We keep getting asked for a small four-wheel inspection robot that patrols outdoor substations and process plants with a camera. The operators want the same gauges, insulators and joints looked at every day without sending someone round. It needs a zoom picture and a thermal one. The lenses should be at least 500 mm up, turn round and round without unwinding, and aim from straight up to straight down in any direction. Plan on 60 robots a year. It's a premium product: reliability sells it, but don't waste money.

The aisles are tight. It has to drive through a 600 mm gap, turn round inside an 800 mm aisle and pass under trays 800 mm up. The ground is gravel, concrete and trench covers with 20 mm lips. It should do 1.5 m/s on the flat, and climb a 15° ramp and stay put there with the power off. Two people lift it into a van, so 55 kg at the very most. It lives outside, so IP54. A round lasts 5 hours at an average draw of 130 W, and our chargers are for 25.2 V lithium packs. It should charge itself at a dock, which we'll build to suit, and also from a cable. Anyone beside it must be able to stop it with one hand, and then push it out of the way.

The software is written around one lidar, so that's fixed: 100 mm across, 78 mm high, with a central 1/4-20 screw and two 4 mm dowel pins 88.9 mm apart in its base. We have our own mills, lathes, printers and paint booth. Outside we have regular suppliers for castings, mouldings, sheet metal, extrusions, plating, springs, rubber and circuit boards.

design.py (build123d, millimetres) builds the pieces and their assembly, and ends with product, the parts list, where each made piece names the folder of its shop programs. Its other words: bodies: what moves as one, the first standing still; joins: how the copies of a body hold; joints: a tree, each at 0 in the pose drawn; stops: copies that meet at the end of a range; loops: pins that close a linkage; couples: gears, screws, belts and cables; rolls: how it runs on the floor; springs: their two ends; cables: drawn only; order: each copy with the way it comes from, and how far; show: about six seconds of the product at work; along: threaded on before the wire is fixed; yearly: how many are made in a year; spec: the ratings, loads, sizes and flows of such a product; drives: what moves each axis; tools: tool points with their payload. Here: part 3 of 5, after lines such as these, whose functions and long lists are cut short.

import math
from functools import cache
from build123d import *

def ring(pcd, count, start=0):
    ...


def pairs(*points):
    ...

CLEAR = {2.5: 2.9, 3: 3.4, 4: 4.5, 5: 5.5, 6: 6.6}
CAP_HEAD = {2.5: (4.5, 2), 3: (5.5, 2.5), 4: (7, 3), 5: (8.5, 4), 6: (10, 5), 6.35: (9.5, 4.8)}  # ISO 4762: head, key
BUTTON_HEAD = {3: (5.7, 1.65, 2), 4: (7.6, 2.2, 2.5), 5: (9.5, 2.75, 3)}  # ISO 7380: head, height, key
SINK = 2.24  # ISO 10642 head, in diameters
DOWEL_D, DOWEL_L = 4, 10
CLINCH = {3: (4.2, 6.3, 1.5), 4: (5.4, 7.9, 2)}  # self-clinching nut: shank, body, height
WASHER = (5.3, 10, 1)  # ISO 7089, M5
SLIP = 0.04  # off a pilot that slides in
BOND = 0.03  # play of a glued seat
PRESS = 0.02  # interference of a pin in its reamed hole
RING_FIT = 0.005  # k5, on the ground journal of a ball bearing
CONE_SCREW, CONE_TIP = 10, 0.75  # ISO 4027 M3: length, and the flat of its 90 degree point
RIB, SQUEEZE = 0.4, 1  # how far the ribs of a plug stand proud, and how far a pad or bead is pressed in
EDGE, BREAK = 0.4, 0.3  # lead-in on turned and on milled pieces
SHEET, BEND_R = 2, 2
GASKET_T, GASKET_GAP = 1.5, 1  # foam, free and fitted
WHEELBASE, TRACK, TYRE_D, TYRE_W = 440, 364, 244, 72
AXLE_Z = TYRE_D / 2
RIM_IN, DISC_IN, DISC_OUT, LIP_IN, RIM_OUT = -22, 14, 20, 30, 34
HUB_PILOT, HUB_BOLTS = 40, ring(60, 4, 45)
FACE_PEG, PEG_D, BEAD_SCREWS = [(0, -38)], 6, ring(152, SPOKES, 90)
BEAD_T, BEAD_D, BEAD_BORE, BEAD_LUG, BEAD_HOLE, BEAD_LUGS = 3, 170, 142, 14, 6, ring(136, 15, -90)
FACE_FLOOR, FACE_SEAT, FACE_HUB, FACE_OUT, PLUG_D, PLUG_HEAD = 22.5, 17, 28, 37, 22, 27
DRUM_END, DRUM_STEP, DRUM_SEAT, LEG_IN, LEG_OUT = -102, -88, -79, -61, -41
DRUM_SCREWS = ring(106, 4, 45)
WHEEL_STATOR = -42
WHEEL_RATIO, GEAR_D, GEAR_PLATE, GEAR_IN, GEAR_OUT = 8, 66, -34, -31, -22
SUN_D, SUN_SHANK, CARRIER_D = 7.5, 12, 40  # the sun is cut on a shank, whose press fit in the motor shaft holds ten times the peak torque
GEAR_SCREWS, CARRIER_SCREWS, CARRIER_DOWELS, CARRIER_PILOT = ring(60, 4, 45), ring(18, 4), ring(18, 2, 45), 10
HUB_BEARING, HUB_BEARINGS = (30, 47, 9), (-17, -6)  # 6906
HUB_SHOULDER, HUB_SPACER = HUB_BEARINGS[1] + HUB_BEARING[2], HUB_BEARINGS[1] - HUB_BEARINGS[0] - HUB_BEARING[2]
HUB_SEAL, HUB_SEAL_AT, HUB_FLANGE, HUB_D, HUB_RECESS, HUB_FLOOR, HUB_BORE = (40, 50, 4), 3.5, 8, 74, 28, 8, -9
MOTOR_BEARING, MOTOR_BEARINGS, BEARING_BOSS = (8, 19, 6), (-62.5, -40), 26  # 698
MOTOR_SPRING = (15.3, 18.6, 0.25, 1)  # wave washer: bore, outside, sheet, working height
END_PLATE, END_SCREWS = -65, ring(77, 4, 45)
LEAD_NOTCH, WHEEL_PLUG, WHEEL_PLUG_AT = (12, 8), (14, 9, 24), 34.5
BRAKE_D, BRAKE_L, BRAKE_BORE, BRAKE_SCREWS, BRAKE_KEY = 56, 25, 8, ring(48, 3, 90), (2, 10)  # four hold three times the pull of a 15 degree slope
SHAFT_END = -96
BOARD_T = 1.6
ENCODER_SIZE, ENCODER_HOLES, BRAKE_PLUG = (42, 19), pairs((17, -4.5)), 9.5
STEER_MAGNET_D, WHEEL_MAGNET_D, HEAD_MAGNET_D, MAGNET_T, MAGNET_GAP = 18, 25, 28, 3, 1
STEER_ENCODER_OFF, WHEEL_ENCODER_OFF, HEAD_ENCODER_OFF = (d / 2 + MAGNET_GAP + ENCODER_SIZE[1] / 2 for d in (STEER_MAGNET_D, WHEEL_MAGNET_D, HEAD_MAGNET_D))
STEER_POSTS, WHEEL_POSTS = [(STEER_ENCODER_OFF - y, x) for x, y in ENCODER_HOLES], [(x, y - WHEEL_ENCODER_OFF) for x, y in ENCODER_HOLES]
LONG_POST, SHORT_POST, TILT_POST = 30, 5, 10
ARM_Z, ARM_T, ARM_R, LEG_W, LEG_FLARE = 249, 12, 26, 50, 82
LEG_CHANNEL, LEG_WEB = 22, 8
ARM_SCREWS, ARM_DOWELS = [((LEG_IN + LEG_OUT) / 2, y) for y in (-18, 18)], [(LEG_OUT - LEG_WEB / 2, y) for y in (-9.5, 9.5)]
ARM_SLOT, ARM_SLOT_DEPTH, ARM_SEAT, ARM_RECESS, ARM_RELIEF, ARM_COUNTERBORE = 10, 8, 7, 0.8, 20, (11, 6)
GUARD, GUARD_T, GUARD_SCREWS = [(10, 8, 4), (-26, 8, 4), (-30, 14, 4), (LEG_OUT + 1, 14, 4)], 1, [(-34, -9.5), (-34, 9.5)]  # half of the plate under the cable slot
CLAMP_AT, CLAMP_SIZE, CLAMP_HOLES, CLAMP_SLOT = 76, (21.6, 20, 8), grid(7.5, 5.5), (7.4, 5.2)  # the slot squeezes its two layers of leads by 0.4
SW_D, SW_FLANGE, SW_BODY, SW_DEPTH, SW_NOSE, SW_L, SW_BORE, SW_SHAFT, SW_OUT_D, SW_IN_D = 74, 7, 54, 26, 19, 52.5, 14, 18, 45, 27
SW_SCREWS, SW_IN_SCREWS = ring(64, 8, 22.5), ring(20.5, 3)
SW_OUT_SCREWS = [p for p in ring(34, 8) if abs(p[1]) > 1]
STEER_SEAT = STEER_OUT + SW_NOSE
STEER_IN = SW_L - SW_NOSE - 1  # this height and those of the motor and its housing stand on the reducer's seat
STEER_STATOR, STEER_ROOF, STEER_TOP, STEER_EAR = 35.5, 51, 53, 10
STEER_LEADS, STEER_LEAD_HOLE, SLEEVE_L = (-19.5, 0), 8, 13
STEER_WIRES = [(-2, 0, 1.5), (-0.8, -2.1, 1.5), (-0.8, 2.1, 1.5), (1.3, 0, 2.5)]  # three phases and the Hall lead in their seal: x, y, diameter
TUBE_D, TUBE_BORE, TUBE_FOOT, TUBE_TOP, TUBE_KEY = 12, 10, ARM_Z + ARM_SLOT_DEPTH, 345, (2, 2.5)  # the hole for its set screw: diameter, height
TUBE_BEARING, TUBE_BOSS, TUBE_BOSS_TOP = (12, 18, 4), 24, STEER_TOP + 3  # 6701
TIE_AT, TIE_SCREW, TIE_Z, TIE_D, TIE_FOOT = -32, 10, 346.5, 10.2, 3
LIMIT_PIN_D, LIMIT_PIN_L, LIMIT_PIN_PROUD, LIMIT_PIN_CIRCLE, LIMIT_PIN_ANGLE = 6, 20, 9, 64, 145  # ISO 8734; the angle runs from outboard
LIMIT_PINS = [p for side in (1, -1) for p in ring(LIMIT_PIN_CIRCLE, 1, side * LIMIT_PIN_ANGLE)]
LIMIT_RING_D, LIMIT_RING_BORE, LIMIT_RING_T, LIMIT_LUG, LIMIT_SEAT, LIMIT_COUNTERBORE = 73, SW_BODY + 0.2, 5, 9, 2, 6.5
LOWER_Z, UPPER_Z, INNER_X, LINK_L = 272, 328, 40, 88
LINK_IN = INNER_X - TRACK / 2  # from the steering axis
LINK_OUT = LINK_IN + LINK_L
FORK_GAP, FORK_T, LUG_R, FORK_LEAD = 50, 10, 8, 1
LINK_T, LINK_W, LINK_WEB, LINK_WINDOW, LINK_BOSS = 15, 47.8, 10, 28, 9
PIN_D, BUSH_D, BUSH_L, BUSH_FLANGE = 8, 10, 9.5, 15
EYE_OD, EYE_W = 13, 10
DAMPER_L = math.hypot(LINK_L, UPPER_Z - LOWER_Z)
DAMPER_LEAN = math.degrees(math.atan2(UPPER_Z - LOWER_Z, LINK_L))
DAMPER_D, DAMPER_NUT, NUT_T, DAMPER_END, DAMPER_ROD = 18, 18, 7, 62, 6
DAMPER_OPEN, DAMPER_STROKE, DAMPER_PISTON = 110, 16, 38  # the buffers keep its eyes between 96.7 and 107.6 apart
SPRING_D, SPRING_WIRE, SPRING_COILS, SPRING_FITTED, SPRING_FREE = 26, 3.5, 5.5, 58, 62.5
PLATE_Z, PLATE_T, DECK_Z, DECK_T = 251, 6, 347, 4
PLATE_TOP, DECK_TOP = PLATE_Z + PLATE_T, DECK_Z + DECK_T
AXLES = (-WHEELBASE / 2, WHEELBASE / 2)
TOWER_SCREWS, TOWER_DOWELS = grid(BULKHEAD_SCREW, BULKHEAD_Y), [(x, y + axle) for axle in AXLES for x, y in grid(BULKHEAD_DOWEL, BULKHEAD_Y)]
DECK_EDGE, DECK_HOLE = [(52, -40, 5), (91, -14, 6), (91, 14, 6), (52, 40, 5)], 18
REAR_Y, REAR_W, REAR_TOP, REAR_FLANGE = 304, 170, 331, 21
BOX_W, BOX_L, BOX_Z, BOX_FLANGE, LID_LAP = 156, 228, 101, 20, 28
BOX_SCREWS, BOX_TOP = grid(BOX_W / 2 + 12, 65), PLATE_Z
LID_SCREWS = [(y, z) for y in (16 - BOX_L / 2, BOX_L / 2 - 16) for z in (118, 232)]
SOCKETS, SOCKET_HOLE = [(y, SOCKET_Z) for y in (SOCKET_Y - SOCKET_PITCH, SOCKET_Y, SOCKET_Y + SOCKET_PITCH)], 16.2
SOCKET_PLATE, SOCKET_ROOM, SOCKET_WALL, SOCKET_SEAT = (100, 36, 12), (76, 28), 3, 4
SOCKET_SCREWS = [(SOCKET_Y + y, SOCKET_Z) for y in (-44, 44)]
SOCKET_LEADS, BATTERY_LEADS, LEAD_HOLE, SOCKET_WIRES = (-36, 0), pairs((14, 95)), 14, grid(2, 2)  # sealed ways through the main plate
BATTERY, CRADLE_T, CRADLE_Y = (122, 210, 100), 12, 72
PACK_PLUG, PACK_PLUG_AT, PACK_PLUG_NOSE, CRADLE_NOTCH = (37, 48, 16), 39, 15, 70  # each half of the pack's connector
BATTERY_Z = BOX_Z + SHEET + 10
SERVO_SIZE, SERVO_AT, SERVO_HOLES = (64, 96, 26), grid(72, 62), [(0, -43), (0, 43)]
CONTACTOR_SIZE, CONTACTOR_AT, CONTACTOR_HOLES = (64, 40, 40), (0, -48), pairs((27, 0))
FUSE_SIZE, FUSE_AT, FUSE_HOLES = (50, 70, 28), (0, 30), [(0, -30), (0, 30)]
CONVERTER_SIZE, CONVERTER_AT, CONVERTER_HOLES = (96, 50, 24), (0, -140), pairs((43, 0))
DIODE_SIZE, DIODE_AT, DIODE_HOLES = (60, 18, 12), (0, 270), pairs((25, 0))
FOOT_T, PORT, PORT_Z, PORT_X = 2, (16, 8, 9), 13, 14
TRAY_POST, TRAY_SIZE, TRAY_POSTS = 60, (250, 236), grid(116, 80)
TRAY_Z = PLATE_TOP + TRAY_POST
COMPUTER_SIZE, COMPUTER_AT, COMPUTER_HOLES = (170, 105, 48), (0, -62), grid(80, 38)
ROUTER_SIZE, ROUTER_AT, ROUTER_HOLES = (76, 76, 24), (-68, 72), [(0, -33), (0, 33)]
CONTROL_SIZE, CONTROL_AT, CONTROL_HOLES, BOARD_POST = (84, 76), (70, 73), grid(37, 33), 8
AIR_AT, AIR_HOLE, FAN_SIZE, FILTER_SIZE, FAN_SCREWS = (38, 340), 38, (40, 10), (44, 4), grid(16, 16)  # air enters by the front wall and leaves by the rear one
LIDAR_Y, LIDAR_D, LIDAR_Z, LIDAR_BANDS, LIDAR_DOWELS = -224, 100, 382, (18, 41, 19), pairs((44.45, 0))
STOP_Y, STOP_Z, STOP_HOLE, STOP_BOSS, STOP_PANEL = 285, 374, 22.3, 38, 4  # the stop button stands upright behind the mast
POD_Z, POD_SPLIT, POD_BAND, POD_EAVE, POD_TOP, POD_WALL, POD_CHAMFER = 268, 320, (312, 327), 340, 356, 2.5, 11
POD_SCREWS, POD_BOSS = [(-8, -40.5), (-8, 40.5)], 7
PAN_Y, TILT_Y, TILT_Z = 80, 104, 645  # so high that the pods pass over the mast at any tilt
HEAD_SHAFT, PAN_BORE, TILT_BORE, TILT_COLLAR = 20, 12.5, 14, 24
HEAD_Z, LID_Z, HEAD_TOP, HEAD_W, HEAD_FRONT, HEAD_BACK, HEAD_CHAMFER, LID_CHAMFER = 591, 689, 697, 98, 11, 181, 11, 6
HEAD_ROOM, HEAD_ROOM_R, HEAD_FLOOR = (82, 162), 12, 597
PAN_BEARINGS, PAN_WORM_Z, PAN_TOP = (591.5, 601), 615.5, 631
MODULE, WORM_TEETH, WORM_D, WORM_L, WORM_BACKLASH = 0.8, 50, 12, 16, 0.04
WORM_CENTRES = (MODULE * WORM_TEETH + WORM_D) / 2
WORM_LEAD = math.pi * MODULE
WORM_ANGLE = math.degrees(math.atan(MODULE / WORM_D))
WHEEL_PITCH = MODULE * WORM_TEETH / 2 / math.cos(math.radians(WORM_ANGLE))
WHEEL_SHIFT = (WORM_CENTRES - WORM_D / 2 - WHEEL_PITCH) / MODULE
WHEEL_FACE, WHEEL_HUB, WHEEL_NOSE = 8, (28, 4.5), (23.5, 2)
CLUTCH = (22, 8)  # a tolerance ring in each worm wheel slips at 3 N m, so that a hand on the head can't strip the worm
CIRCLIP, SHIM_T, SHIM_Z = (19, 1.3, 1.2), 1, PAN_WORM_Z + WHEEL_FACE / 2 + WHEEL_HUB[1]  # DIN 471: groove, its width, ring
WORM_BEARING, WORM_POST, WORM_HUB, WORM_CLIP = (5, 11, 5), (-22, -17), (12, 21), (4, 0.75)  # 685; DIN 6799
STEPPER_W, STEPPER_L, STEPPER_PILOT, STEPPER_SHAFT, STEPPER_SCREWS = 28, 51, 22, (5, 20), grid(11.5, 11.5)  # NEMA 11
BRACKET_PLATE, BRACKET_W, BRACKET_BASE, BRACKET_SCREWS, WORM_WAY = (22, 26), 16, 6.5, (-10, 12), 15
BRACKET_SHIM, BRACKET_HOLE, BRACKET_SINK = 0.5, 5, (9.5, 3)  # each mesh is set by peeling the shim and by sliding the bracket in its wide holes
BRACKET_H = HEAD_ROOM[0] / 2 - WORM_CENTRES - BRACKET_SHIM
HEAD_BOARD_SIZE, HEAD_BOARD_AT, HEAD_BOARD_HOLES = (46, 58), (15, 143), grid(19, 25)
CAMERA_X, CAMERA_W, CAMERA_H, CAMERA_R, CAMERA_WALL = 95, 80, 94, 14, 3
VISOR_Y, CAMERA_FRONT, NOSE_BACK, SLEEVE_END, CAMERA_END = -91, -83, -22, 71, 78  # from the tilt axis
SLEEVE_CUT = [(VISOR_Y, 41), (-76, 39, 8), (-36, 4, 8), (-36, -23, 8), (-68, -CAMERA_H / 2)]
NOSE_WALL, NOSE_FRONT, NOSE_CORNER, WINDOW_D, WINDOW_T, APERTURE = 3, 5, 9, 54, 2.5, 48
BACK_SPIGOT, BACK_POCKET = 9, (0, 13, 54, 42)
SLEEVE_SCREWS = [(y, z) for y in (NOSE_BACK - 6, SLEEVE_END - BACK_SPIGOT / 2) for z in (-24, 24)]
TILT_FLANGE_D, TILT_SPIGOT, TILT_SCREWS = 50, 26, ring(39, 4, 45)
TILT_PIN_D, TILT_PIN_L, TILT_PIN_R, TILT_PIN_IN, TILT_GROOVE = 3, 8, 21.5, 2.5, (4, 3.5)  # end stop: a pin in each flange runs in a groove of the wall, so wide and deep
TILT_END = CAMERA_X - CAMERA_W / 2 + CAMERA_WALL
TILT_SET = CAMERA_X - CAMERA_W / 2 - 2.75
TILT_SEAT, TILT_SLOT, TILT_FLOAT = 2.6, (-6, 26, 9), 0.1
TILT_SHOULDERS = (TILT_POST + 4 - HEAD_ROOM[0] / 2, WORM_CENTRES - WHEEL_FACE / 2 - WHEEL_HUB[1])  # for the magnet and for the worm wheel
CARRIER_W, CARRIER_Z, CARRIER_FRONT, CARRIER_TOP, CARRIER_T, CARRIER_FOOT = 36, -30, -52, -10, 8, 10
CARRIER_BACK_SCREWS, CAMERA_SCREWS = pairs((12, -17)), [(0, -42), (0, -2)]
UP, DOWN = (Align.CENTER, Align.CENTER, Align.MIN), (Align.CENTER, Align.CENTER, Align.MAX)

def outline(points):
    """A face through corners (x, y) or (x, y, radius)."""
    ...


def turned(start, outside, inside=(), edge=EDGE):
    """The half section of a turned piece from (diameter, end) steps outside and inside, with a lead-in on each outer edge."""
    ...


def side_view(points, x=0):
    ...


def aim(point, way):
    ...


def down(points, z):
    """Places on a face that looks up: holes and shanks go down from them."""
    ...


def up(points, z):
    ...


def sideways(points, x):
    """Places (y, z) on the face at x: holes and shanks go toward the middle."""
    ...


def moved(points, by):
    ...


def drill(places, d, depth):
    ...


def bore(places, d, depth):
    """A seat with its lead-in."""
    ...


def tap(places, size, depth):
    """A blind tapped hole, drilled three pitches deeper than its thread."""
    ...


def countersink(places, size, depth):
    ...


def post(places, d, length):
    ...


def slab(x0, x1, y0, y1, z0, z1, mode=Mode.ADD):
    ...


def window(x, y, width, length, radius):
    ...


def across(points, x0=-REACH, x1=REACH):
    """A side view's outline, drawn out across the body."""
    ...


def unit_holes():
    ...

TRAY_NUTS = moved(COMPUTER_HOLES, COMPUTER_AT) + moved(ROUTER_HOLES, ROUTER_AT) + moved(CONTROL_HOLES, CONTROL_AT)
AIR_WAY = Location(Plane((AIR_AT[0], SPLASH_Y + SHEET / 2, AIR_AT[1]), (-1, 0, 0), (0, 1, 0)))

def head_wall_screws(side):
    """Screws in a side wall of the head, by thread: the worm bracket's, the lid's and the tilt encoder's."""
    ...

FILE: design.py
def make_worm():
    root, tip, flank = WORM_D / 2 - 1.25 * MODULE, WORM_D / 2 + MODULE, math.tan(math.radians(20))
    gap = lambda r: WORM_LEAD / 4 + (r - WORM_D / 2) * flank
    (end, shoulder), (hub, back), (clip, slot) = WORM_POST, WORM_HUB, WORM_CLIP
    journal = WORM_BEARING[0] / 2
    steps = [(WORM_BEARING[0], end - slot), (clip, end), (WORM_BEARING[0], shoulder), (WORM_BEARING[0] + 2, -WORM_L / 2 - 4), (2 * root - 0.4, -WORM_L / 2), (2 * tip, WORM_L / 2), (2 * root - 0.4, hub), (WORM_D, back)]
    groove = Solid.sweep(Plane.XZ * outline([(root, -gap(root)), (tip + 0.2, -gap(tip + 0.2)), (tip + 0.2, gap(tip + 0.2)), (root, gap(root))]), Wire(Edge.make_helix(WORM_LEAD, WORM_LEAD, WORM_D / 2)), is_frenet=True)
    with BuildPart() as worm:
        revolve(turned(end - 2.5, steps, edge=0.1), Axis.Z)
        revolve(Plane.XZ * outline([(journal - 0.5, end - 2.5), (journal + 0.5, end - 2.5), (journal + 0.5, end - 1.5)]), Axis.Z, mode=Mode.SUBTRACT)  # lead-in
        for way in (-1, 1):  # the thread's ends are chamfered to the root
            revolve(Plane.XZ * outline([(root + 0.1, way * WORM_L / 2), (root + 2.1, way * WORM_L / 2), (root + 2.1, way * (WORM_L / 2 - 2))]), Axis.Z, mode=Mode.SUBTRACT)
        for turn in range(-4, 4):
            add(groove.moved(Pos(0, 0, turn * WORM_LEAD)), mode=Mode.SUBTRACT)
        drill(down([(0, 0)], back), STEPPER_SHAFT[0], 16.5)
        drill([aim((0, WORM_D / 2, back - 4), (0, 1, 0))], 3, WORM_D / 2)
    return worm.part


def make_worm_wheel():
    # Hobbed straight across, without a throat, and run in against its hardened worm
    pitch, lean_in, shift = WHEEL_PITCH, math.radians(20), WHEEL_SHIFT * MODULE
    base, involute = pitch * math.cos(lean_in), lambda a: math.tan(a) - a
    half = lambda r: math.pi / 2 / WORM_TEETH + (shift * math.tan(lean_in) - WORM_BACKLASH / 2) / pitch + involute(lean_in) - involute(math.acos(base / r))
    radii, edges = (pitch + shift - 1.25 * MODULE, pitch + shift, pitch + shift + MODULE), []
    for k in range(WORM_TEETH):
        rising, falling, following = ([Vector(r * math.cos(a := 2 * math.pi * j / WORM_TEETH + way * half(r)), r * math.sin(a)) for r in radii] for j, way in ((k, -1), (k, 1), (k + 1, -1)))
        edges += [Edge.make_three_point_arc(*rising), Edge.make_line(rising[2], falling[2]), Edge.make_three_point_arc(*falling[::-1]), Edge.make_line(falling[0], following[0])]
    twist, face = math.degrees(WHEEL_FACE * math.tan(math.radians(WORM_ANGLE)) / pitch), WHEEL_FACE / 2
    with BuildPart() as wheel:
        add(Solid.make_loft([Wire(edges).moved(Pos(0, 0, way * face) * Rot(0, 0, way * twist / 2)) for way in (-1, 1)], ruled=True))
        drill(down([(0, 0)], face), CLUTCH[0] + 1, WHEEL_FACE)
        top = face + WHEEL_HUB[1]
        revolve(turned(-face - WHEEL_NOSE[1], [(WHEEL_NOSE[0], 0.5 - face), (WHEEL_HUB[0], top)], [(HEAD_SHAFT + SLIP, 0), (CLUTCH[0], top)]), Axis.Z)
    return wheel.part


def make_worm_bracket():
    """The worm runs along z; the base lies on a wall at -x."""
    (end, shoulder), (inner, outer), half, floor = WORM_POST, BRACKET_PLATE, BRACKET_W / 2, BRACKET_BASE - BRACKET_H
    with BuildPart() as bracket:
        extrude(Plane.XZ * outline([(-BRACKET_H, end), (7.5, end), (7.5, shoulder + 1), (floor, shoulder + 1, 3.5), (floor, inner, 3.5), (floor + 5, inner), (floor + 5, outer), (-BRACKET_H, outer)]), half, both=True)
        slab(-BRACKET_H, STEPPER_W / 2, -STEPPER_W / 2, STEPPER_W / 2, inner, outer)
        bore(up([(0, 0)], end), WORM_BEARING[1] + BOND, WORM_BEARING[2])
        drill(up([(0, 0)], shoulder), WORM_BEARING[1] - 2, 1)
        bore(down([(0, 0)], outer), STEPPER_PILOT + 0.1, outer - inner)
        drill(down([(0, 0)], inner), WORM_WAY, 3)
        drill(down(STEPPER_SCREWS, outer), CLEAR[2.5], outer - inner)
        drill([aim((-BRACKET_H, 0, z), (-1, 0, 0)) for z in BRACKET_SCREWS], 4, BRACKET_BASE)
    return bracket.part


def make_bracket_shim():
    start, end = WORM_POST[0], BRACKET_PLATE[1]
    with BuildPart() as shim:
        extrude(outline(window((start + end) / 2, 0, end - start, BRACKET_W, 2)), BRACKET_SHIM)
        drill(up([(x, 0) for x in BRACKET_SCREWS], 0), CLEAR[4], BRACKET_SHIM)
    return shim.part


def pod_screws(radius):
    """Two places a quarter turn apart on a tilt flange, facing outward."""
    return [aim((x, y, TILT_SET), (x, y, 0)) for x, y in ((0, radius), (radius, 0))]


def make_tilt_shaft():
    journal, (right, left) = HEAD_SHAFT - 0.01, TILT_SHOULDERS
    seats = [turn * place for turn in (Pos(), Rot(0, 180, 0)) for place in pod_screws(HEAD_SHAFT / 2)]
    with BuildPart() as shaft:
        revolve(turned(-TILT_END, [(journal, right), (TILT_COLLAR, left), (journal, TILT_END)], [(TILT_BORE, TILT_END)], EDGE), Axis.Z)
        drill(seats, 1, 1.8)
        with Locations(*seats):  # the cone points of two screws lock each pod, round the shaft and along it
            Cone(0.5, TILT_SEAT / 2, TILT_SEAT / 2 - 0.5, align=DOWN, mode=Mode.SUBTRACT)
        with BuildSketch(Plane((0, 0, TILT_SLOT[0]), (0, 0, 1), (0, 1, 0))):  # the cameras' cables enter here
            SlotOverall(*TILT_SLOT[1:])
        extrude(amount=HEAD_SHAFT, mode=Mode.SUBTRACT)
    return shaft.part


def make_tilt_flange():
    face = TILT_END - CAMERA_WALL
    with BuildPart() as flange:
        revolve(turned(HEAD_W / 2 + TILT_FLOAT, [(HEAD_SHAFT + 3.5, HEAD_W / 2 + 0.5), (TILT_FLANGE_D, face), (TILT_SPIGOT - SLIP, TILT_END)], [(HEAD_SHAFT, TILT_END)], 0.3), Axis.Z)
        countersink(up(TILT_SCREWS, HEAD_W / 2 + 0.5), 3, 6)
        drill(pod_screws(TILT_FLANGE_D / 2), 3, (TILT_FLANGE_D - TILT_BORE) / 2)
        drill(down([(0, -TILT_PIN_R)], face), TILT_PIN_D - PRESS, face - HEAD_W / 2)
    return flange.part


def camera_section(y, depth):
    return Plane.XZ.offset(-y) * outline(window(0, 0, CAMERA_W - 2 * depth, CAMERA_H - 2 * depth, max(CAMERA_R - depth, 6.5)))


@cache
def make_left_sleeve():
    wall = -CAMERA_W / 2
    with BuildPart() as sleeve:
        extrude(camera_section(SLEEVE_END, 0), SLEEVE_END - VISOR_Y)
        extrude(camera_section(SLEEVE_END, CAMERA_WALL), SLEEVE_END - VISOR_Y, mode=Mode.SUBTRACT)
        add(across([*SLEEVE_CUT, (VISOR_Y, -CAMERA_H / 2)]), mode=Mode.SUBTRACT)  # leaves the visor
        drill(sideways([(0, 0)], wall), TILT_SPIGOT, CAMERA_WALL)
        drill(sideways(TILT_SCREWS, wall), 3, CAMERA_WALL)
        countersink(sideways(SLEEVE_SCREWS, wall), 3, CAMERA_WALL)
    return sleeve.part


def make_right_sleeve():
    with BuildPart() as sleeve:
        add(mirror(make_left_sleeve(), Plane.YZ, mode=Mode.PRIVATE))
    return sleeve.part


def make_camera_nose():
    depth, front = CAMERA_WALL + 0.15, [aim((0, CAMERA_FRONT, 0), (0, -1, 0))]
    with BuildPart() as nose:
        extrude(camera_section(NOSE_BACK, depth), NOSE_BACK - CAMERA_FRONT)
        chamfer(nose.faces().sort_by(Axis.Y)[0].edges(), 1.5)
        extrude(Plane.XZ.offset(-NOSE_BACK) * outline(window(0, 0, CAMERA_W - 2 * (depth + NOSE_WALL), CAMERA_H - 2 * (depth + NOSE_WALL), NOSE_CORNER)), NOSE_BACK - CAMERA_FRONT - NOSE_FRONT, mode=Mode.SUBTRACT)
        drill(front, WINDOW_D + 0.2, WINDOW_T + 0.5)
        drill(front, APERTURE, NOSE_FRONT)
        drill([p for side in (1, -1) for p in sideways(SLEEVE_SCREWS[:2], side * (CAMERA_W / 2 - depth))], 3, NOSE_WALL)
    return nose.part

def make_camera_back():
    depth, inner = CAMERA_WALL + 0.15, SLEEVE_END - BACK_SPIGOT
    with BuildPart() as back:
        extrude(camera_section(CAMERA_END, 0), CAMERA_END - SLEEVE_END - GASKET_GAP)
        fillet(back.faces().sort_by(Axis.Y)[-1].edges(), 4)
        extrude(camera_section(SLEEVE_END + GASKET_GAP, depth), BACK_SPIGOT + GASKET_GAP)
        extrude(Plane.XZ.offset(-inner) * outline(window(*BACK_POCKET, 7)), -BACK_SPIGOT - 3, mode=Mode.SUBTRACT)
        tap([aim((x, inner, z), (0, -1, 0)) for x, z in CARRIER_BACK_SCREWS], 3, 8)
        tap([p for side in (1, -1) for p in sideways(SLEEVE_SCREWS[2:], side * (CAMERA_W / 2 - depth))], 3, 6)
    return back.part


def make_camera_gasket():
    with BuildPart() as gasket:
        extrude(outline(window(0, 0, CAMERA_W, CAMERA_H, CAMERA_R)), GASKET_T)
        extrude(outline(window(0, 0, CAMERA_W - 2 * CAMERA_WALL, CAMERA_H - 2 * CAMERA_WALL, CAMERA_R - CAMERA_WALL)), GASKET_T, mode=Mode.SUBTRACT)
    return gasket.part


def make_camera_carrier():
    """A stiff bracket: with the zoom camera it rings well above the 94 Hz of the tread at full speed."""
    back, low = SLEEVE_END - BACK_SPIGOT, CARRIER_Z - CARRIER_T
    foot = back - CARRIER_FOOT
    with BuildPart() as carrier:
        extrude(side_view([(CARRIER_FRONT, low), (back, low), (back, CARRIER_TOP), (foot, CARRIER_TOP), (foot, CARRIER_Z, 8.5), (CARRIER_FRONT, CARRIER_Z)]), CARRIER_W / 2, both=True)
        drill(down(CAMERA_SCREWS, CARRIER_Z), CLEAR[3], CARRIER_T)
        drill([aim((x, back, z), (0, 1, 0)) for x, z in CARRIER_BACK_SCREWS], CLEAR[3], CARRIER_FOOT)
    return carrier.part


# ======================================================================== circuit boards
def bare_board(size, holes):
    with BuildPart() as board:
        extrude(outline(window(0, 0, *size, 0)), BOARD_T)
        drill(up(holes, 0), 3.2, BOARD_T)
    return board.part


def make_encoder_board():
    return bare_board(ENCODER_SIZE, ENCODER_HOLES)


def make_control_board():
    return bare_board(CONTROL_SIZE, CONTROL_HOLES)


def make_head_board():
    return bare_board(HEAD_BOARD_SIZE, HEAD_BOARD_HOLES)


# ======================================================================== bought: standard parts
@cache
def make_screw(standard, size, length):
    with BuildPart() as screw:
        Cylinder(size / 2, length, align=DOWN)
        top, key = 0, size / 2 if standard in ("ISO4026", "ISO4027") else CAP_HEAD[size][1] - 0.5
        if standard == "ISO4762":
            top, key = size, CAP_HEAD[size][1]
            Cylinder(CAP_HEAD[size][0] / 2, top, align=UP)
        if standard == "ISO7380":
            head, top, key = BUTTON_HEAD[size]
            revolve(Plane.XZ * outline([(0, 0), (head / 2, 0), (head / 2, 0.25), (head * 0.38, top * 0.75), (key * 0.62, top), (0, top)]), Axis.Z)
        if standard == "ISO10642":
            Cone(size / 2, SINK * size / 2, (SINK - 1) * size / 2, align=DOWN)
        if standard == "ISO4027":
            revolve(Plane.XZ * outline([(CONE_TIP / 2, -length), (size, -length), (size, size - CONE_TIP / 2 - length)]), Axis.Z, mode=Mode.SUBTRACT)
        with BuildSketch(Plane.XY.offset(top)):
            RegularPolygon(key / 2, 6, major_radius=False)
        extrude(amount=-0.45 * size, mode=Mode.SUBTRACT)
    return screw.part


def make_round(start, outside, inside=(), edge=0.2):
    """A bought part that is round, from its steps."""
    with BuildPart() as part:
        revolve(turned(start, outside, inside, edge), Axis.Z)
    return part.part


def make_ring(bore, d, width):
    return make_round(0, [(d, width)], [(bore, width)])


def make_race(size, outer, flange=None):
    """One ring of a ball bearing; the outer one includes balls and seals."""
    bore, d, width = size
    parting = bore + 0.32 * (d - bore)
    if not outer:
        return make_ring(bore, parting, width)
    return make_round(0, [(d, width - flange[1]), (flange[0], width)] if flange else [(d, width)], [(parting + 1.6, 0.3), (parting + 0.1, width - 0.3), (parting + 1.6, width)])


def make_wave_washer(bore, d, sheet, height):
    """Three waves, at their working height."""
    rim = lambda across: Edge.make_spline([(x, y, (height - sheet) / 2 * (1 + math.cos(3 * math.atan2(y, x)))) for x, y in ring(across, 36)], periodic=True)
    with BuildPart() as washer:
        extrude(Face.make_surface_from_curves(rim(bore), rim(d)), sheet, dir=(0, 0, 1))
    return washer.part


def make_seal(size):
    bore, d, width = size
    with BuildPart() as seal:
        revolve(Plane.XZ * outline([(d / 2 + 0.1, 0), (d / 2 + 0.1, width), (bore / 2 + 1, width), (bore / 2, 2), (bore / 2 + 2.5, 1), (bore / 2 + 2.5, width - 1.5), (d / 2 - 1.5, width - 1.5), (d / 2 - 1.5, 0)]), Axis.Z)
    return seal.part


def make_standoff(size, length, stud):
    """A hexagon pillar on z = 0, with a stud below, or tapped at both ends."""
    with BuildPart() as pillar:
        with BuildSketch():
            RegularPolygon(CAP_HEAD[size][0] / 2, 6, major_radius=False)
        extrude(amount=length)
        drill(down([(0, 0)], length), size, min(length - 1, 2 * size) if stud else length)
        if stud:
            post([Pos()], size, stud)
    return pillar.part


def make_shoulder_screw():
    length = FORK_GAP + FORK_T
    with BuildPart() as screw:
        revolve(turned(-11, [(6, 0), (PIN_D - 0.03, length), (13, length + 5.5)], edge=0.3), Axis.Z)
        with BuildSketch(Plane.XY.offset(length + 5.5)):
            RegularPolygon(2, 6, major_radius=False)
        extrude(amount=-3.3, mode=Mode.SUBTRACT)
    return screw.part


def ribbed(hole, length):
    """The steps of a soft shank with two ribs, which ends at z = 0."""
    return [(hole + 2 * RIB * (1 if k % 2 else -1), length * (k - 4) / 5) for k in range(5)]


def make_deck_bush():
    return make_round(-DECK_T, [*ribbed(DECK_HOLE, DECK_T), (DECK_HOLE + 3, 1.5)], [(DECK_HOLE - 3.5, 1.5)], 0.5)


def make_lead_seal(d, places):
    """A plug in the main plate that closes round its leads; their holes open out at the top."""
    with BuildPart() as seal:
        revolve(turned(-PLATE_T, [*ribbed(LEAD_HOLE, PLATE_T), (LEAD_HOLE + 3, 1.5)], edge=0.5), Axis.Z)
        drill(down(places, 1.5), d, PLATE_T + 1.5)
        drill(down([(0, 0)], 1.5), LEAD_HOLE - 3.5, 4)
    return seal.part


def make_motor_lead_seal():
    roof = STEER_TOP - STEER_ROOF
    with BuildPart() as seal:
        revolve(turned(-roof - 1, [(STEER_LEAD_HOLE + 1, -roof), (STEER_LEAD_HOLE + RIB, 0), (STEER_LEAD_HOLE + 3, 1)], edge=0.3), Axis.Z)
        for x, y, d in STEER_WIRES:
            drill(down([(x, y)], 1), d, roof + 2)
    return seal.part


def make_lead_tie():
    """A cable tie, drawn shut, on its screw-down foot."""
    loop = [aim((2, 0, TIE_Z - STEER_SEAT - STEER_TOP), (1, 0, 0))]
    with BuildPart() as tie:
        slab(-4, 4, -4, TIE_SCREW + 4, 0, TIE_FOOT)
        slab(-3, 3, -3, 3, 0, TIE_FOOT + 2)
        post(loop, TIE_D + 2, 4)
        drill(loop, TIE_D, 4)
        drill(up([(0, TIE_SCREW)], 0), CLEAR[3], TIE_FOOT)
    return tie.part


def make_face_plug():
    with BuildPart() as plug:
        revolve(turned(-7, [*ribbed(PLUG_D, 7), (PLUG_HEAD, 1.2)]), Axis.Z)
        drill(up([(0, 0)], -7), PLUG_D - 4, 7)
    return plug.part


def make_clinch_nut(size):
    shank, d, height = CLINCH[size]
    return make_round(-0.9, [(shank, 0), (d, height)], [(size, height)], 0.1)


def make_tolerance_ring():
    """A band whose waves grip the shaft."""
    bore, width = CLUTCH
    with BuildPart() as band:
        with BuildSketch():
            Circle(bore / 2 + PRESS)
            Circle(bore / 2 - 0.25, mode=Mode.SUBTRACT)
            with PolarLocations((bore + HEAD_SHAFT) / 4 - PRESS, 24):
                Ellipse((bore - HEAD_SHAFT) / 4, 0.9)
        extrude(amount=width)
    return band.part


def make_circlip():
    groove, thickness = CIRCLIP[0] / 2, CIRCLIP[2]
    with BuildPart() as clip:
        with BuildSketch():
            with Locations((0, 0.5)):
                Circle(groove + 2.1)
            with Locations(*pairs((3.8, -groove - 1.4))):
                Rectangle(4, 4)
                Circle(1, mode=Mode.SUBTRACT)
            Circle(groove, mode=Mode.SUBTRACT)
            Rectangle(3.6, 2 * groove, align=(Align.CENTER, Align.MAX), mode=Mode.SUBTRACT)
        extrude(amount=thickness)
    return clip.part


def make_key():
    with BuildPart() as key:
        with BuildSketch():
            SlotOverall(BRAKE_KEY[1], BRAKE_KEY[0])
        extrude(amount=BRAKE_KEY[0])
    return key.part


def make_e_clip():
    with BuildPart() as clip:
        Cylinder(4.5, 0.7, align=UP)
        drill(up([(0, 0)], 0), WORM_CLIP[0], 0.7)
        slab(-5, 0, -1.7, 1.7, 0, 0.7, Mode.SUBTRACT)
    return clip.part


def make_nut(d, across_flats, height):
    with BuildPart() as nut:
        with BuildSketch():
            RegularPolygon(across_flats / 2, 6, major_radius=False)
            Circle(d / 2, mode=Mode.SUBTRACT)
        extrude(amount=-height)
    return nut.part


# ======================================================================== bought: motors, gears and dampers
def make_stator(d, stack, gap_d, **_):
    with BuildPart() as stator:
        revolve(turned(0, [(d, stack)], [(gap_d, stack)], 0.2), Axis.Z)
        with PolarLocations(gap_d / 2, 18):
            Box(2.4, 1.2, stack, align=UP, mode=Mode.SUBTRACT)
    return stator.part


def make_windings(d, stack, length, gap_d, rim, **_):
    """Both end windings, and the Hall sensors' board over the upper one."""
    tall, outer, inner = (length - stack) / 2, d - 2 * rim, gap_d + 2.6
    with BuildPart() as windings:
        revolve(turned(-tall, [(outer - 3, 0)], [(inner, 0)], 1.2), Axis.Z)
        revolve(turned(stack, [(outer, stack + tall + 1.2)], [(inner, stack + tall + 1.2)], 1.2), Axis.Z)
    return windings.part


def make_rotor(stack, gap_d, bore, **_):
    with BuildPart() as rotor:
        revolve(turned(-2, [(gap_d - 1.2, stack + 2)], [(bore, stack + 2)], 0.2), Axis.Z)
    return rotor.part


def make_ring_gear():
    with BuildPart() as gear:
        revolve(turned(GEAR_IN, [(GEAR_D - SLIP, GEAR_OUT)], [(SUN_D * (WHEEL_RATIO - 1) + 0.2, GEAR_OUT)]), Axis.Z)
        drill(up(GEAR_SCREWS, GEAR_IN), CLEAR[3], GEAR_OUT - GEAR_IN)
    return gear.part


def make_planet_carrier():
    planet, face = SUN_D * (WHEEL_RATIO - 2) / 2, HUB_BEARINGS[0]
    planets = ring(SUN_D + planet, 3, 15)
    with BuildPart() as carrier:
        revolve(turned(GEAR_OUT - 0.5, [(CARRIER_D, face - 1), (HUB_BEARING[0] + 3, face), (CARRIER_PILOT - SLIP, face + 3)]), Axis.Z)
        post(up(planets, GEAR_IN + 0.5), planet - 0.2, GEAR_OUT - GEAR_IN - 1.5)
        post(up(planets, GEAR_IN + 0.5), 6, GEAR_OUT - GEAR_IN)
        drill(down(CARRIER_SCREWS, face), 4, face - GEAR_OUT + 0.5)
        drill(down(CARRIER_DOWELS, face), DOWEL_D + PRESS, face - GEAR_OUT + 0.5)
    return carrier.part


def make_sun_gear():
    with BuildPart() as sun:
        revolve(turned(MOTOR_BEARINGS[1] - SUN_SHANK, [(MOTOR_BEARING[0] + RING_FIT, GEAR_IN), (SUN_D - 0.1, GEAR_OUT - 0.7)], edge=0.25), Axis.Z)
    return sun.part


def make_brake_body():
    with BuildPart() as brake:
        revolve(turned(5, [(BRAKE_D - 1, 8), (BRAKE_D, BRAKE_L)], [(15, BRAKE_L)]), Axis.Z)  # armature and coil
        post(up(BRAKE_SCREWS, 0), 5.5, 6)
        drill(up(BRAKE_SCREWS, 0), 3.2, BRAKE_L)
    return brake.part


def make_brake_disc():
    with BuildPart() as disc:
        revolve(turned(0, [(40.5, 5), (14, BRAKE_KEY[1])], [(BRAKE_BORE, BRAKE_KEY[1])], 0.2), Axis.Z)
        slab(-BRAKE_KEY[0] / 2, BRAKE_KEY[0] / 2, 0, BRAKE_BORE / 2 + 1, 0, BRAKE_KEY[1], Mode.SUBTRACT)
    return disc.part


def make_reducer_case():
    with BuildPart() as case:
        revolve(turned(-SW_DEPTH, [(SW_BODY, 0), (SW_D, SW_FLANGE), (SW_BODY, SW_NOSE - 1)], [(SW_SHAFT + 0.9, 2), (SW_OUT_D + 0.9, SW_NOSE - 1)]), Axis.Z)
        drill(up(SW_SCREWS, 0), 3.5, SW_FLANGE)
    return case.part


def make_reducer_output():
    with BuildPart() as output:
        revolve(turned(2.3, [(SW_OUT_D, SW_NOSE)], [(SW_SHAFT + 0.9, SW_NOSE)], 0.3), Axis.Z)
        drill(down(SW_OUT_SCREWS, SW_NOSE), 3, 4.5)
    return output.part


def make_reducer_input():
    with BuildPart() as shaft:
        revolve(turned(-STEER_IN, [(SW_IN_D, -SW_DEPTH - 0.4), (SW_SHAFT, SW_NOSE + 1)], [(SW_BORE, SW_NOSE + 1)], 0.3), Axis.Z)
        drill(up(SW_IN_SCREWS, -STEER_IN), 3, 4.5)
    return shaft.part


def make_stepper_case():
    with BuildPart() as case:
        Box(STEPPER_W, STEPPER_W, STEPPER_L, align=DOWN)
        chamfer(case.edges().filter_by(Axis.Z), 1)
        post(up([(0, 0)], 0), STEPPER_PILOT, 2)
        drill(down([(0, 0)], 2), STEPPER_SHAFT[0] + 0.1, 22)
        drill(down(STEPPER_SCREWS, 0), 2.5, 2.5)
    return case.part


def damper_eye(z, neck):
    with Locations((0, 0, z)):
        Cylinder(EYE_OD / 2, EYE_W, rotation=(90, 0, 0))
    post(up([(0, 0)], min(z, neck)), EYE_W - 1, abs(neck - z))
    with Locations((0, 0, z)):
        Cylinder(PIN_D / 2, EYE_W, rotation=(90, 0, 0), mode=Mode.SUBTRACT)


def make_damper_body():
    with BuildPart() as damper:
        damper_eye(0, DAMPER_NUT - 1)
        revolve(turned(DAMPER_NUT - 2, [(DAMPER_D, DAMPER_NUT + 14), (DAMPER_D - 1.5, DAMPER_END)]), Axis.Z)
        drill(down([(0, 0)], DAMPER_END), DAMPER_ROD + 0.05, DAMPER_END - DAMPER_PISTON + DAMPER_L - DAMPER_OPEN + DAMPER_STROKE)
    return damper.part


def make_damper_rod():
    seat = DAMPER_NUT + NUT_T + SPRING_FITTED
    with BuildPart() as rod:
        damper_eye(DAMPER_L, seat)
        revolve(turned(DAMPER_PISTON, [(DAMPER_ROD, seat - 3), (DAMPER_D, seat), (SPRING_D, seat + 3)]), Axis.Z)
    return rod.part


# ======================================================================== bought: sensors and electrics
def unit_case(size, holes):
    """Half the width and length of a unit's case: it stops short of the fixing holes."""
    return (size[0] / 2 - 10, size[1] / 2) if abs(holes[0][0]) > abs(holes[0][1]) else (size[0] / 2, size[1] / 2 - 10)


def make_unit(size, holes, thread, fins=0, ports=(-PORT_X, PORT_X), ends=(1, -1)):
    """A cased unit on a foot plate, with its keyed plugs in their sockets."""
    (width, length, height), (x, y) = size, unit_case(size, holes)
    with BuildPart() as unit:
        extrude(outline(window(0, 0, width, length, 3)), FOOT_T)
        extrude(outline(window(0, 0, 2 * x, 2 * y, 3)), height)
        for k in range(fins):
            slab(-x + 6 + k * (2 * x - 8) / fins, -x + 10 + k * (2 * x - 8) / fins, -y, y, height - 5, height, Mode.SUBTRACT)
        for end in ends:
            with Locations(*[(at, end * (y + PORT[1] / 2 - 1), PORT_Z) for at in ports]):
                Box(PORT[0], PORT[1] + 2, PORT[2])
                with Locations((0, 0, PORT[2] / 2)):
                    Box(4, PORT[1] - 2, 3)
        drill(up(holes, 0), CLEAR[thread], FOOT_T)
    return unit.part


def make_battery():
    with BuildPart() as pack:
        Box(*BATTERY, align=UP)
        fillet(pack.edges().filter_by(Axis.Y), 2)
    return pack.part


def pack_plug_nose(play, mode):
    width, _, height = PACK_PLUG
    slab(3 - width / 2 - play, width / 2 - 3 + play, -PACK_PLUG_NOSE - play, 0, 3 - play, height - 4 + play, mode)
    slab(-2 - play, 2 + play, -PACK_PLUG_NOSE - play, 0, height / 2, height - 2 + play, mode)  # the key


def make_battery_socket():
    width, length, height = PACK_PLUG
    with BuildPart() as socket:
        slab(-width / 2, width / 2, -length, 0, 0, height)
        pack_plug_nose(0.1, Mode.SUBTRACT)
    return socket.part


def make_battery_plug():
    width, length, height = PACK_PLUG
    with BuildPart() as plug:
        slab(-width / 2, width / 2, 0, length - PACK_PLUG_NOSE, 0.5, height)
        pack_plug_nose(0, Mode.ADD)
    return plug.part


def make_wheel_plug():
    """Both halves, mated, with their latch."""
    width, _, length = WHEEL_PLUG
    with BuildPart() as plug:
        Box(*WHEEL_PLUG, align=UP)
        slab(0, width / 2 + 2, -2, 2, length / 3, length - 2)
    return plug.part


def make_air_unit(size, ring_d, slats):
    """The square frame of the fan or of a filter, with a hub on slats."""
    width, thickness = size
    with BuildPart() as unit:
        with BuildSketch():
            RectangleRounded(width, width, 3)
            Circle(AIR_HOLE / 2, mode=Mode.SUBTRACT)
            Circle(ring_d / 2)
            with PolarLocations(AIR_HOLE / 4, slats):
                Rectangle(AIR_HOLE / 2 + 0.5, 1.5)
        extrude(amount=thickness)
        drill(up(FAN_SCREWS, 0), CLEAR[3], thickness)
    return unit.part


def make_lidar_base():
    with BuildPart() as base:
        revolve(turned(0, [(LIDAR_D, LIDAR_BANDS[0])]), Axis.Z)
        drill(up([(0, 0)], 0), 6.35, 8)  # 1/4-20 UNC
        drill(up(LIDAR_DOWELS, 0), DOWEL_D + 0.05, DOWEL_L / 2 + 0.5)
    return base.part


def make_camera(width, height, back, lens_d, lens_back):
    with BuildPart() as camera:
        slab(-width / 2, width / 2, lens_back, back, -height / 2, height / 2)
        slab(-12, 12, CAMERA_SCREWS[0][1] - 6, CAMERA_SCREWS[1][1] + 6, CARRIER_Z, -10)
        post([aim((0, CAMERA_FRONT + NOSE_FRONT + 2, 0), (0, -1, 0))], lens_d, lens_back - CAMERA_FRONT - NOSE_FRONT - 2)
        drill([aim((0, CAMERA_FRONT + NOSE_FRONT + 2, 0), (0, -1, 0))], lens_d - 6, 2)
        drill(up(CAMERA_SCREWS, CARRIER_Z), 3, 5)
    return camera.part


def make_stop_contacts():
    with BuildPart() as contacts:
        slab(-19, 19, -15, 15, -47, -14)
        drill(down([(0, 0)], -14), 22, 6)
    return contacts.part


def make_socket():
    with BuildPart() as socket:
        revolve(turned(-13, [(16, 0), (19, 2), (16, 6)], edge=0.3), Axis.Z)
        drill(down([(0, 0)], 6), 13, 8)
    return socket.part


# ======================================================================== where everything sits
HERE = [Location()]
CORNERS = {f"{end} {side}": Pos(sign * TRACK / 2, y, 0) * Rot(0, 0, 90 - 90 * sign) for end, y in zip(("front", "rear"), AXLES) for side, sign in (("left", 1), ("right", -1))}
AXLE = Location(Plane((0, 0, AXLE_Z), (0, 1, 0), (1, 0, 0)))
DAMPER = Pos(LINK_IN, 0, UPPER_Z) * Rot(0, 90 + DAMPER_LEAN, 0)
REDUCER = Pos(0, 0, STEER_SEAT) * Rot(180, 0, 0)
STEER_BOARD = STEER_SEAT + STEER_TOP + SHORT_POST


def on(frame, places):
    return [frame * place for place in places]


def high(*levels):
    return [Pos(0, 0, z) for z in levels]


def axle(*levels):
    return on(AXLE, high(*levels))


def inboard(u):
    return [AXLE * Pos(0, 0, u) * Rot(0, 180, 0)]


def bushes(z):
    return [aim((x, side * LINK_W / 2, z), (0, side, 0)) for side in (1, -1) for x in (LINK_IN, LINK_OUT)]


def pivots(x):
    return [aim((x, -FORK_GAP / 2, z), (0, 1, 0)) for z in (LOWER_Z, UPPER_Z)]


def cone_reach(shaft, mouth):
    """How far from a shaft's axis a cone-point screw ends, when it sits in a seat with that mouth."""
    return (shaft - mouth + CONE_TIP) / 2 + CONE_SCREW


# One corner, with x pointing outboard: for each body, its pieces and their places.
CORNER = {
    "frame": {"Inner pivot screw": pivots(LINK_IN), "Buffer": up([(LINK_IN + LINK_L / 2, 0)], PLATE_TOP) + down([(LINK_IN + LINK_L / 2, 0)], DECK_Z),
              "Spring": on(DAMPER, high(DAMPER_NUT + NUT_T))},
    "lower link": {"Lower link": [Pos(LINK_IN + LINK_L / 2, 0, LOWER_Z)], "Lower link bush": bushes(LOWER_Z)},
    "upper link": {"Upper link": [Pos(LINK_IN + LINK_L / 2, 0, UPPER_Z)], "Upper link bush": bushes(UPPER_Z)},
    "damper": {"Damper body": [DAMPER], "Spring nut": on(DAMPER, high(DAMPER_NUT)),
               "Spring nut set screw": [DAMPER * aim((0, DAMPER_D / 2 + 4, DAMPER_NUT + NUT_T / 2), (0, 1, 0))]},
    "damper rod": {"Damper rod": [DAMPER]},
    "pod": {
        "Steering housing": high(STEER_SEAT), "Outer pivot screw": pivots(LINK_OUT),
        "Steering stator": high(STEER_SEAT + STEER_STATOR), "Steering windings": high(STEER_SEAT + STEER_STATOR),
        "Reducer case": [REDUCER], "Stop ring": on(REDUCER, high(SW_FLANGE)), "Reducer screw": up(SW_SCREWS, STEER_SEAT - SW_FLANGE - LIMIT_SEAT),
        "Tube bearing outer ring": high(STEER_SEAT + TUBE_BOSS_TOP - TUBE_BEARING[2]), "Motor lead seal": down([STEER_LEADS], STEER_SEAT + STEER_TOP),
        "Lead tie": down([(TIE_AT, 0)], STEER_SEAT + STEER_TOP), "Lead tie screw": down([(TIE_AT, TIE_SCREW)], STEER_SEAT + STEER_TOP + TIE_FOOT),
        "Steering encoder post": down(STEER_POSTS, STEER_BOARD - SHORT_POST), "Steering encoder board": [Rot(0, 0, 90) * Pos(0, -STEER_ENCODER_OFF, STEER_BOARD)],
        "Steering encoder screw": down(STEER_POSTS, STEER_BOARD + BOARD_T),
        "Pod cover": high(POD_Z), "Pod cap": high(POD_Z), "Pod insert": up(POD_SCREWS, STEER_SEAT + STEER_EAR), "Pod screw": up(POD_SCREWS, POD_Z)},
    "steering rotor": {
        "Reducer input": [REDUCER], "Rotor sleeve": high(STEER_SEAT + STEER_IN), "Steering rotor": high(STEER_SEAT + STEER_STATOR),
        "Sleeve screw": down(SW_IN_SCREWS, STEER_SEAT + STEER_IN + SLEEVE_L)},
    "leg": {
        "Reducer output": [REDUCER], "Steering arm": high(ARM_Z), "Output screw": up(SW_OUT_SCREWS, ARM_Z + ARM_SEAT),
        "Cable guard": high(ARM_Z), "Guard screw": up(GUARD_SCREWS, ARM_Z), "Tube set screw": sideways([(0, TUBE_FOOT + TUBE_KEY[1])], cone_reach(TUBE_D, TUBE_KEY[0])),
        "Cable tube": high(TUBE_FOOT), "Tube bearing inner ring": high(STEER_SEAT + TUBE_BOSS_TOP - TUBE_BEARING[2]), "Magnet spacer": high(STEER_SEAT + TUBE_BOSS_TOP), "Steering magnet": high(TUBE_TOP - MAGNET_T),
        "Leg": [AXLE], "Leg screw": down(ARM_SCREWS, ARM_Z + ARM_T - ARM_COUNTERBORE[1]), "Leg dowel": down(ARM_DOWELS, ARM_Z - DOWEL_L / 2),
        "Steering stop pin": down(LIMIT_PINS, ARM_Z + ARM_T + LIMIT_PIN_PROUD - LIMIT_PIN_L),
        "Cable clamp": [AXLE * Pos(0, CLAMP_AT, LEG_OUT - LEG_WEB) * Rot(0, 180, 0)], "Clamp screw": on(AXLE, up(moved(CLAMP_HOLES, (0, CLAMP_AT)), LEG_OUT - LEG_WEB - CLAMP_SIZE[2])),
        "Drive housing": [AXLE], "Drum cap": [AXLE], "Drum screw": on(AXLE, up(DRUM_SCREWS, DRUM_SEAT)),
        "Hub bearing outer ring": axle(*HUB_BEARINGS), "Hub seal": axle(HUB_SEAL_AT),
        "Ring gear": [AXLE], "Bearing plate": [AXLE], "Gear screw": on(AXLE, up(GEAR_SCREWS, GEAR_PLATE)),
        "Motor bearing outer ring": axle(*MOTOR_BEARINGS), "Wheel stator": inboard(WHEEL_STATOR), "Wheel windings": inboard(WHEEL_STATOR),
        "Motor wave washer": axle(MOTOR_BEARINGS[0] - MOTOR_SPRING[3]), "Wheel plug": on(AXLE, up([(0, WHEEL_PLUG_AT)], END_PLATE)),
        "End plate": [AXLE], "End plate screw": on(AXLE, up(END_SCREWS, END_PLATE)),
        "Brake body": inboard(END_PLATE), "Brake screw": on(AXLE, up(BRAKE_SCREWS, END_PLATE - BRAKE_L)),
        "Wheel encoder post": on(AXLE, up(WHEEL_POSTS, END_PLATE)), "Wheel encoder board": [AXLE * Pos(0, -WHEEL_ENCODER_OFF, END_PLATE - LONG_POST - BOARD_T)],
        "Wheel encoder screw": on(AXLE, up(WHEEL_POSTS, END_PLATE - LONG_POST - BOARD_T))},
    "wheel rotor": {
        "Motor shaft": [AXLE], "Wheel rotor": inboard(WHEEL_STATOR), "Motor bearing inner ring": axle(*MOTOR_BEARINGS), "Sun gear": [AXLE],
        "Brake key": [AXLE * Location(Plane((0, BRAKE_BORE / 2 - 1.2, END_PLATE - BRAKE_KEY[1] / 2), (0, 0, 1), (0, 1, 0)))],
        "Brake disc": inboard(END_PLATE), "Wheel magnet": axle(SHAFT_END + 0.5)},
    "wheel": {
        "Hub": [AXLE], "Hub dowel": on(AXLE, down(CARRIER_DOWELS, HUB_BEARINGS[0] - DOWEL_L / 2)), "Hub bearing inner ring": axle(*HUB_BEARINGS), "Planet carrier": [AXLE], "Carrier screw": on(AXLE, down(CARRIER_SCREWS, HUB_FLOOR)),
        "Hub spacer": axle(HUB_BEARINGS[1] - HUB_SPACER), "Rim": [AXLE], "Tyre": [AXLE], "Bead ring": axle(RIM_IN - BEAD_T), "Bead screw": on(AXLE, up(BEAD_SCREWS, RIM_IN - BEAD_T)),
        "Wheel bolt": on(AXLE, down(HUB_BOLTS, DISC_OUT)), "Wheel face": [AXLE], "Face screw": axle(FACE_SEAT), "Face plug": axle(FACE_HUB)},
}

PAN = Pos(0, PAN_Y, 0)
TILT = [Location(Plane((0, TILT_Y, TILT_Z), (0, side, 0), (side, 0, 0))) for side in (1, -1)]
CAMERAS = [Pos(side * CAMERA_X, TILT_Y, TILT_Z) for side in (1, -1)]
BRACKETS = {"Pan": Location(Plane((-WORM_CENTRES, PAN_Y, PAN_WORM_Z), (1, 0, 0), (0, 1, 0))), "Tilt": Location(Plane((WORM_CENTRES, TILT_Y, TILT_Z + WORM_CENTRES), (-1, 0, 0), (0, -1, 0)))}
WORMS = {"Pan": BRACKETS["Pan"], "Tilt": BRACKETS["Tilt"] * Rot(0, 0, -90)}
WORM_WHEELS = {"Pan": PAN * Pos(0, 0, PAN_WORM_Z), "Tilt": TILT[1] * Pos(0, 0, -WORM_CENTRES)}
TILT_BOARD = Location(Plane((TILT_POST - HEAD_ROOM[0] / 2, TILT_Y, TILT_Z + HEAD_ENCODER_OFF), (0, -1, 0), (1, 0, 0)))
HALF_TURN = Rot(0, 0, 180)
SOCKET_PLACES = sideways(SOCKETS, -BOX_W / 2 - SOCKET_PLATE[2])
STOP = Pos(0, STOP_Y, STOP_Z)
INLET, OUTLET = HALF_TURN * AIR_WAY, AIR_WAY


def rear(x, z, out=0):
    return Location(Plane((x, REAR_Y + out, z), (-1, 0, 0), (0, 1, 0)))


def set_screw(frame, z, length, shaft):
    return frame * aim((0, shaft + length, z), (0, 1, 0))


def wall_screws(side, size, sunk=0):
    return sideways(head_wall_screws(side)[size], side * (HEAD_W / 2 - sunk))

def worm_drive(axis):
    """The fixed and the turning pieces of one of the head's two drives."""
    bracket, worm, post_at = BRACKETS[axis], WORMS[axis], high(WORM_POST[0])
    fixed = {f"{axis} worm bracket": [bracket], f"{axis} worm bearing outer ring": on(bracket, post_at), f"{axis} stepper case": [bracket * Pos(0, 0, BRACKET_PLATE[1]) * Rot(180, 0, 0)],
             f"{axis} stepper screw": on(bracket, up(STEPPER_SCREWS, BRACKET_PLATE[0])), f"{axis} bracket screw": wall_screws(1 if axis == "Tilt" else -1, 4, BRACKET_SINK[1]),
             f"{axis} bracket shim": [bracket * Location(Plane((-BRACKET_H, 0, 0), (0, 0, 1), (-1, 0, 0)))]}
    turning = {f"{axis} worm": [worm], f"{axis} worm bearing inner ring": on(bracket, post_at), f"{axis} worm clip": [bracket * Pos(0, 0, WORM_POST[0] - 0.72)],
               f"{axis} stepper shaft": fixed[f"{axis} stepper case"], f"{axis} worm set screw": [set_screw(worm, WORM_HUB[1] - 4, 3, STEPPER_SHAFT[0] / 2)]}
    return fixed, turning


CHASSIS = {
    "frame": {
        "Main plate": high(PLATE_Z), "Deck": down([(0, y) for y in AXLES], DECK_Z),
        "Bulkhead": [Pos(0, y, (PLATE_TOP + DECK_Z) / 2) * turn * Pos(0, FORK_GAP / 2 + FORK_T, 0) * Rot(90, 0, 0) for y in AXLES for turn in (Pos(), HALF_TURN)],
        "Bulkhead dowel": down(TOWER_DOWELS, PLATE_TOP - DOWEL_L / 2),
        "Bulkhead screw": [p for y in AXLES for p in up(moved(TOWER_SCREWS, (0, y)), PLATE_Z)], "Deck screw": [p for y in AXLES for p in down(moved(TOWER_SCREWS, (0, y)), DECK_TOP)],
        "Socket lead seal": down([SOCKET_LEADS], PLATE_TOP), "Battery lead seal": down(BATTERY_LEADS, PLATE_TOP), "Deck bush": up([(0, AXLES[1])], DECK_Z),
        "Belly box": HERE, "Box washer": up(BOX_SCREWS, BOX_TOP - SHEET), "Box screw": up(BOX_SCREWS, BOX_TOP - SHEET - WASHER[2]), "Belly lid": [HALF_TURN, Pos()],
        "Belly lid nut": [p * Rot(180, 0, 0) for side in (1, -1) for p in sideways(LID_SCREWS, side * (BOX_W / 2 - SHEET))],
        "Belly lid screw": sideways(LID_SCREWS, BOX_W / 2 + SHEET) + sideways(LID_SCREWS, -BOX_W / 2 - SHEET),
        "Battery": high(BATTERY_Z), "Battery cradle": [turn * Pos(0, CRADLE_Y + CRADLE_T / 2, BATTERY_Z) * Rot(90, 0, 0) for turn in (HALF_TURN, Pos())],
        "Battery pad": [turn * Pos(0, BOX_L / 2 + BEND_R, BATTERY_Z) * Rot(90, 0, 0) for turn in (HALF_TURN, Pos())],
        **{f"Battery {half}": down([(0, PACK_PLUG_AT)], BATTERY_Z + BATTERY[2]) for half in ("socket", "plug")},
        "Socket plate": HERE, "Socket plate screw": sideways(SOCKET_SCREWS, -BOX_W / 2 - SOCKET_SEAT), "Socket plate nut": [p * Rot(180, 0, 0) for p in sideways(SOCKET_SCREWS, SHEET - BOX_W / 2)],
        "Socket": SOCKET_PLACES, "Socket nut": [p * Pos(0, 0, -SOCKET_WALL) for p in SOCKET_PLACES],
        "Servo drive": down(SERVO_AT, PLATE_TOP), "Contactor": down([CONTACTOR_AT], PLATE_TOP), "Fuse block": down([FUSE_AT], PLATE_TOP),
        "Converter": down([CONVERTER_AT], PLATE_TOP), "Dock diode": down([DIODE_AT], PLATE_TOP), "Unit screw": down(unit_holes(), PLATE_TOP + FOOT_T),
        "Tray post": down(TRAY_POSTS, PLATE_TOP), "Tray": high(TRAY_Z), "Tray nut": up(TRAY_NUTS, TRAY_Z), "Tray screw": down(TRAY_POSTS, TRAY_Z + SHEET),
        "Computer": down([COMPUTER_AT], TRAY_Z + SHEET), "Router": down([ROUTER_AT], TRAY_Z + SHEET),
        "Computer screw": down(moved(COMPUTER_HOLES, COMPUTER_AT) + moved(ROUTER_HOLES, ROUTER_AT), TRAY_Z + SHEET + FOOT_T),
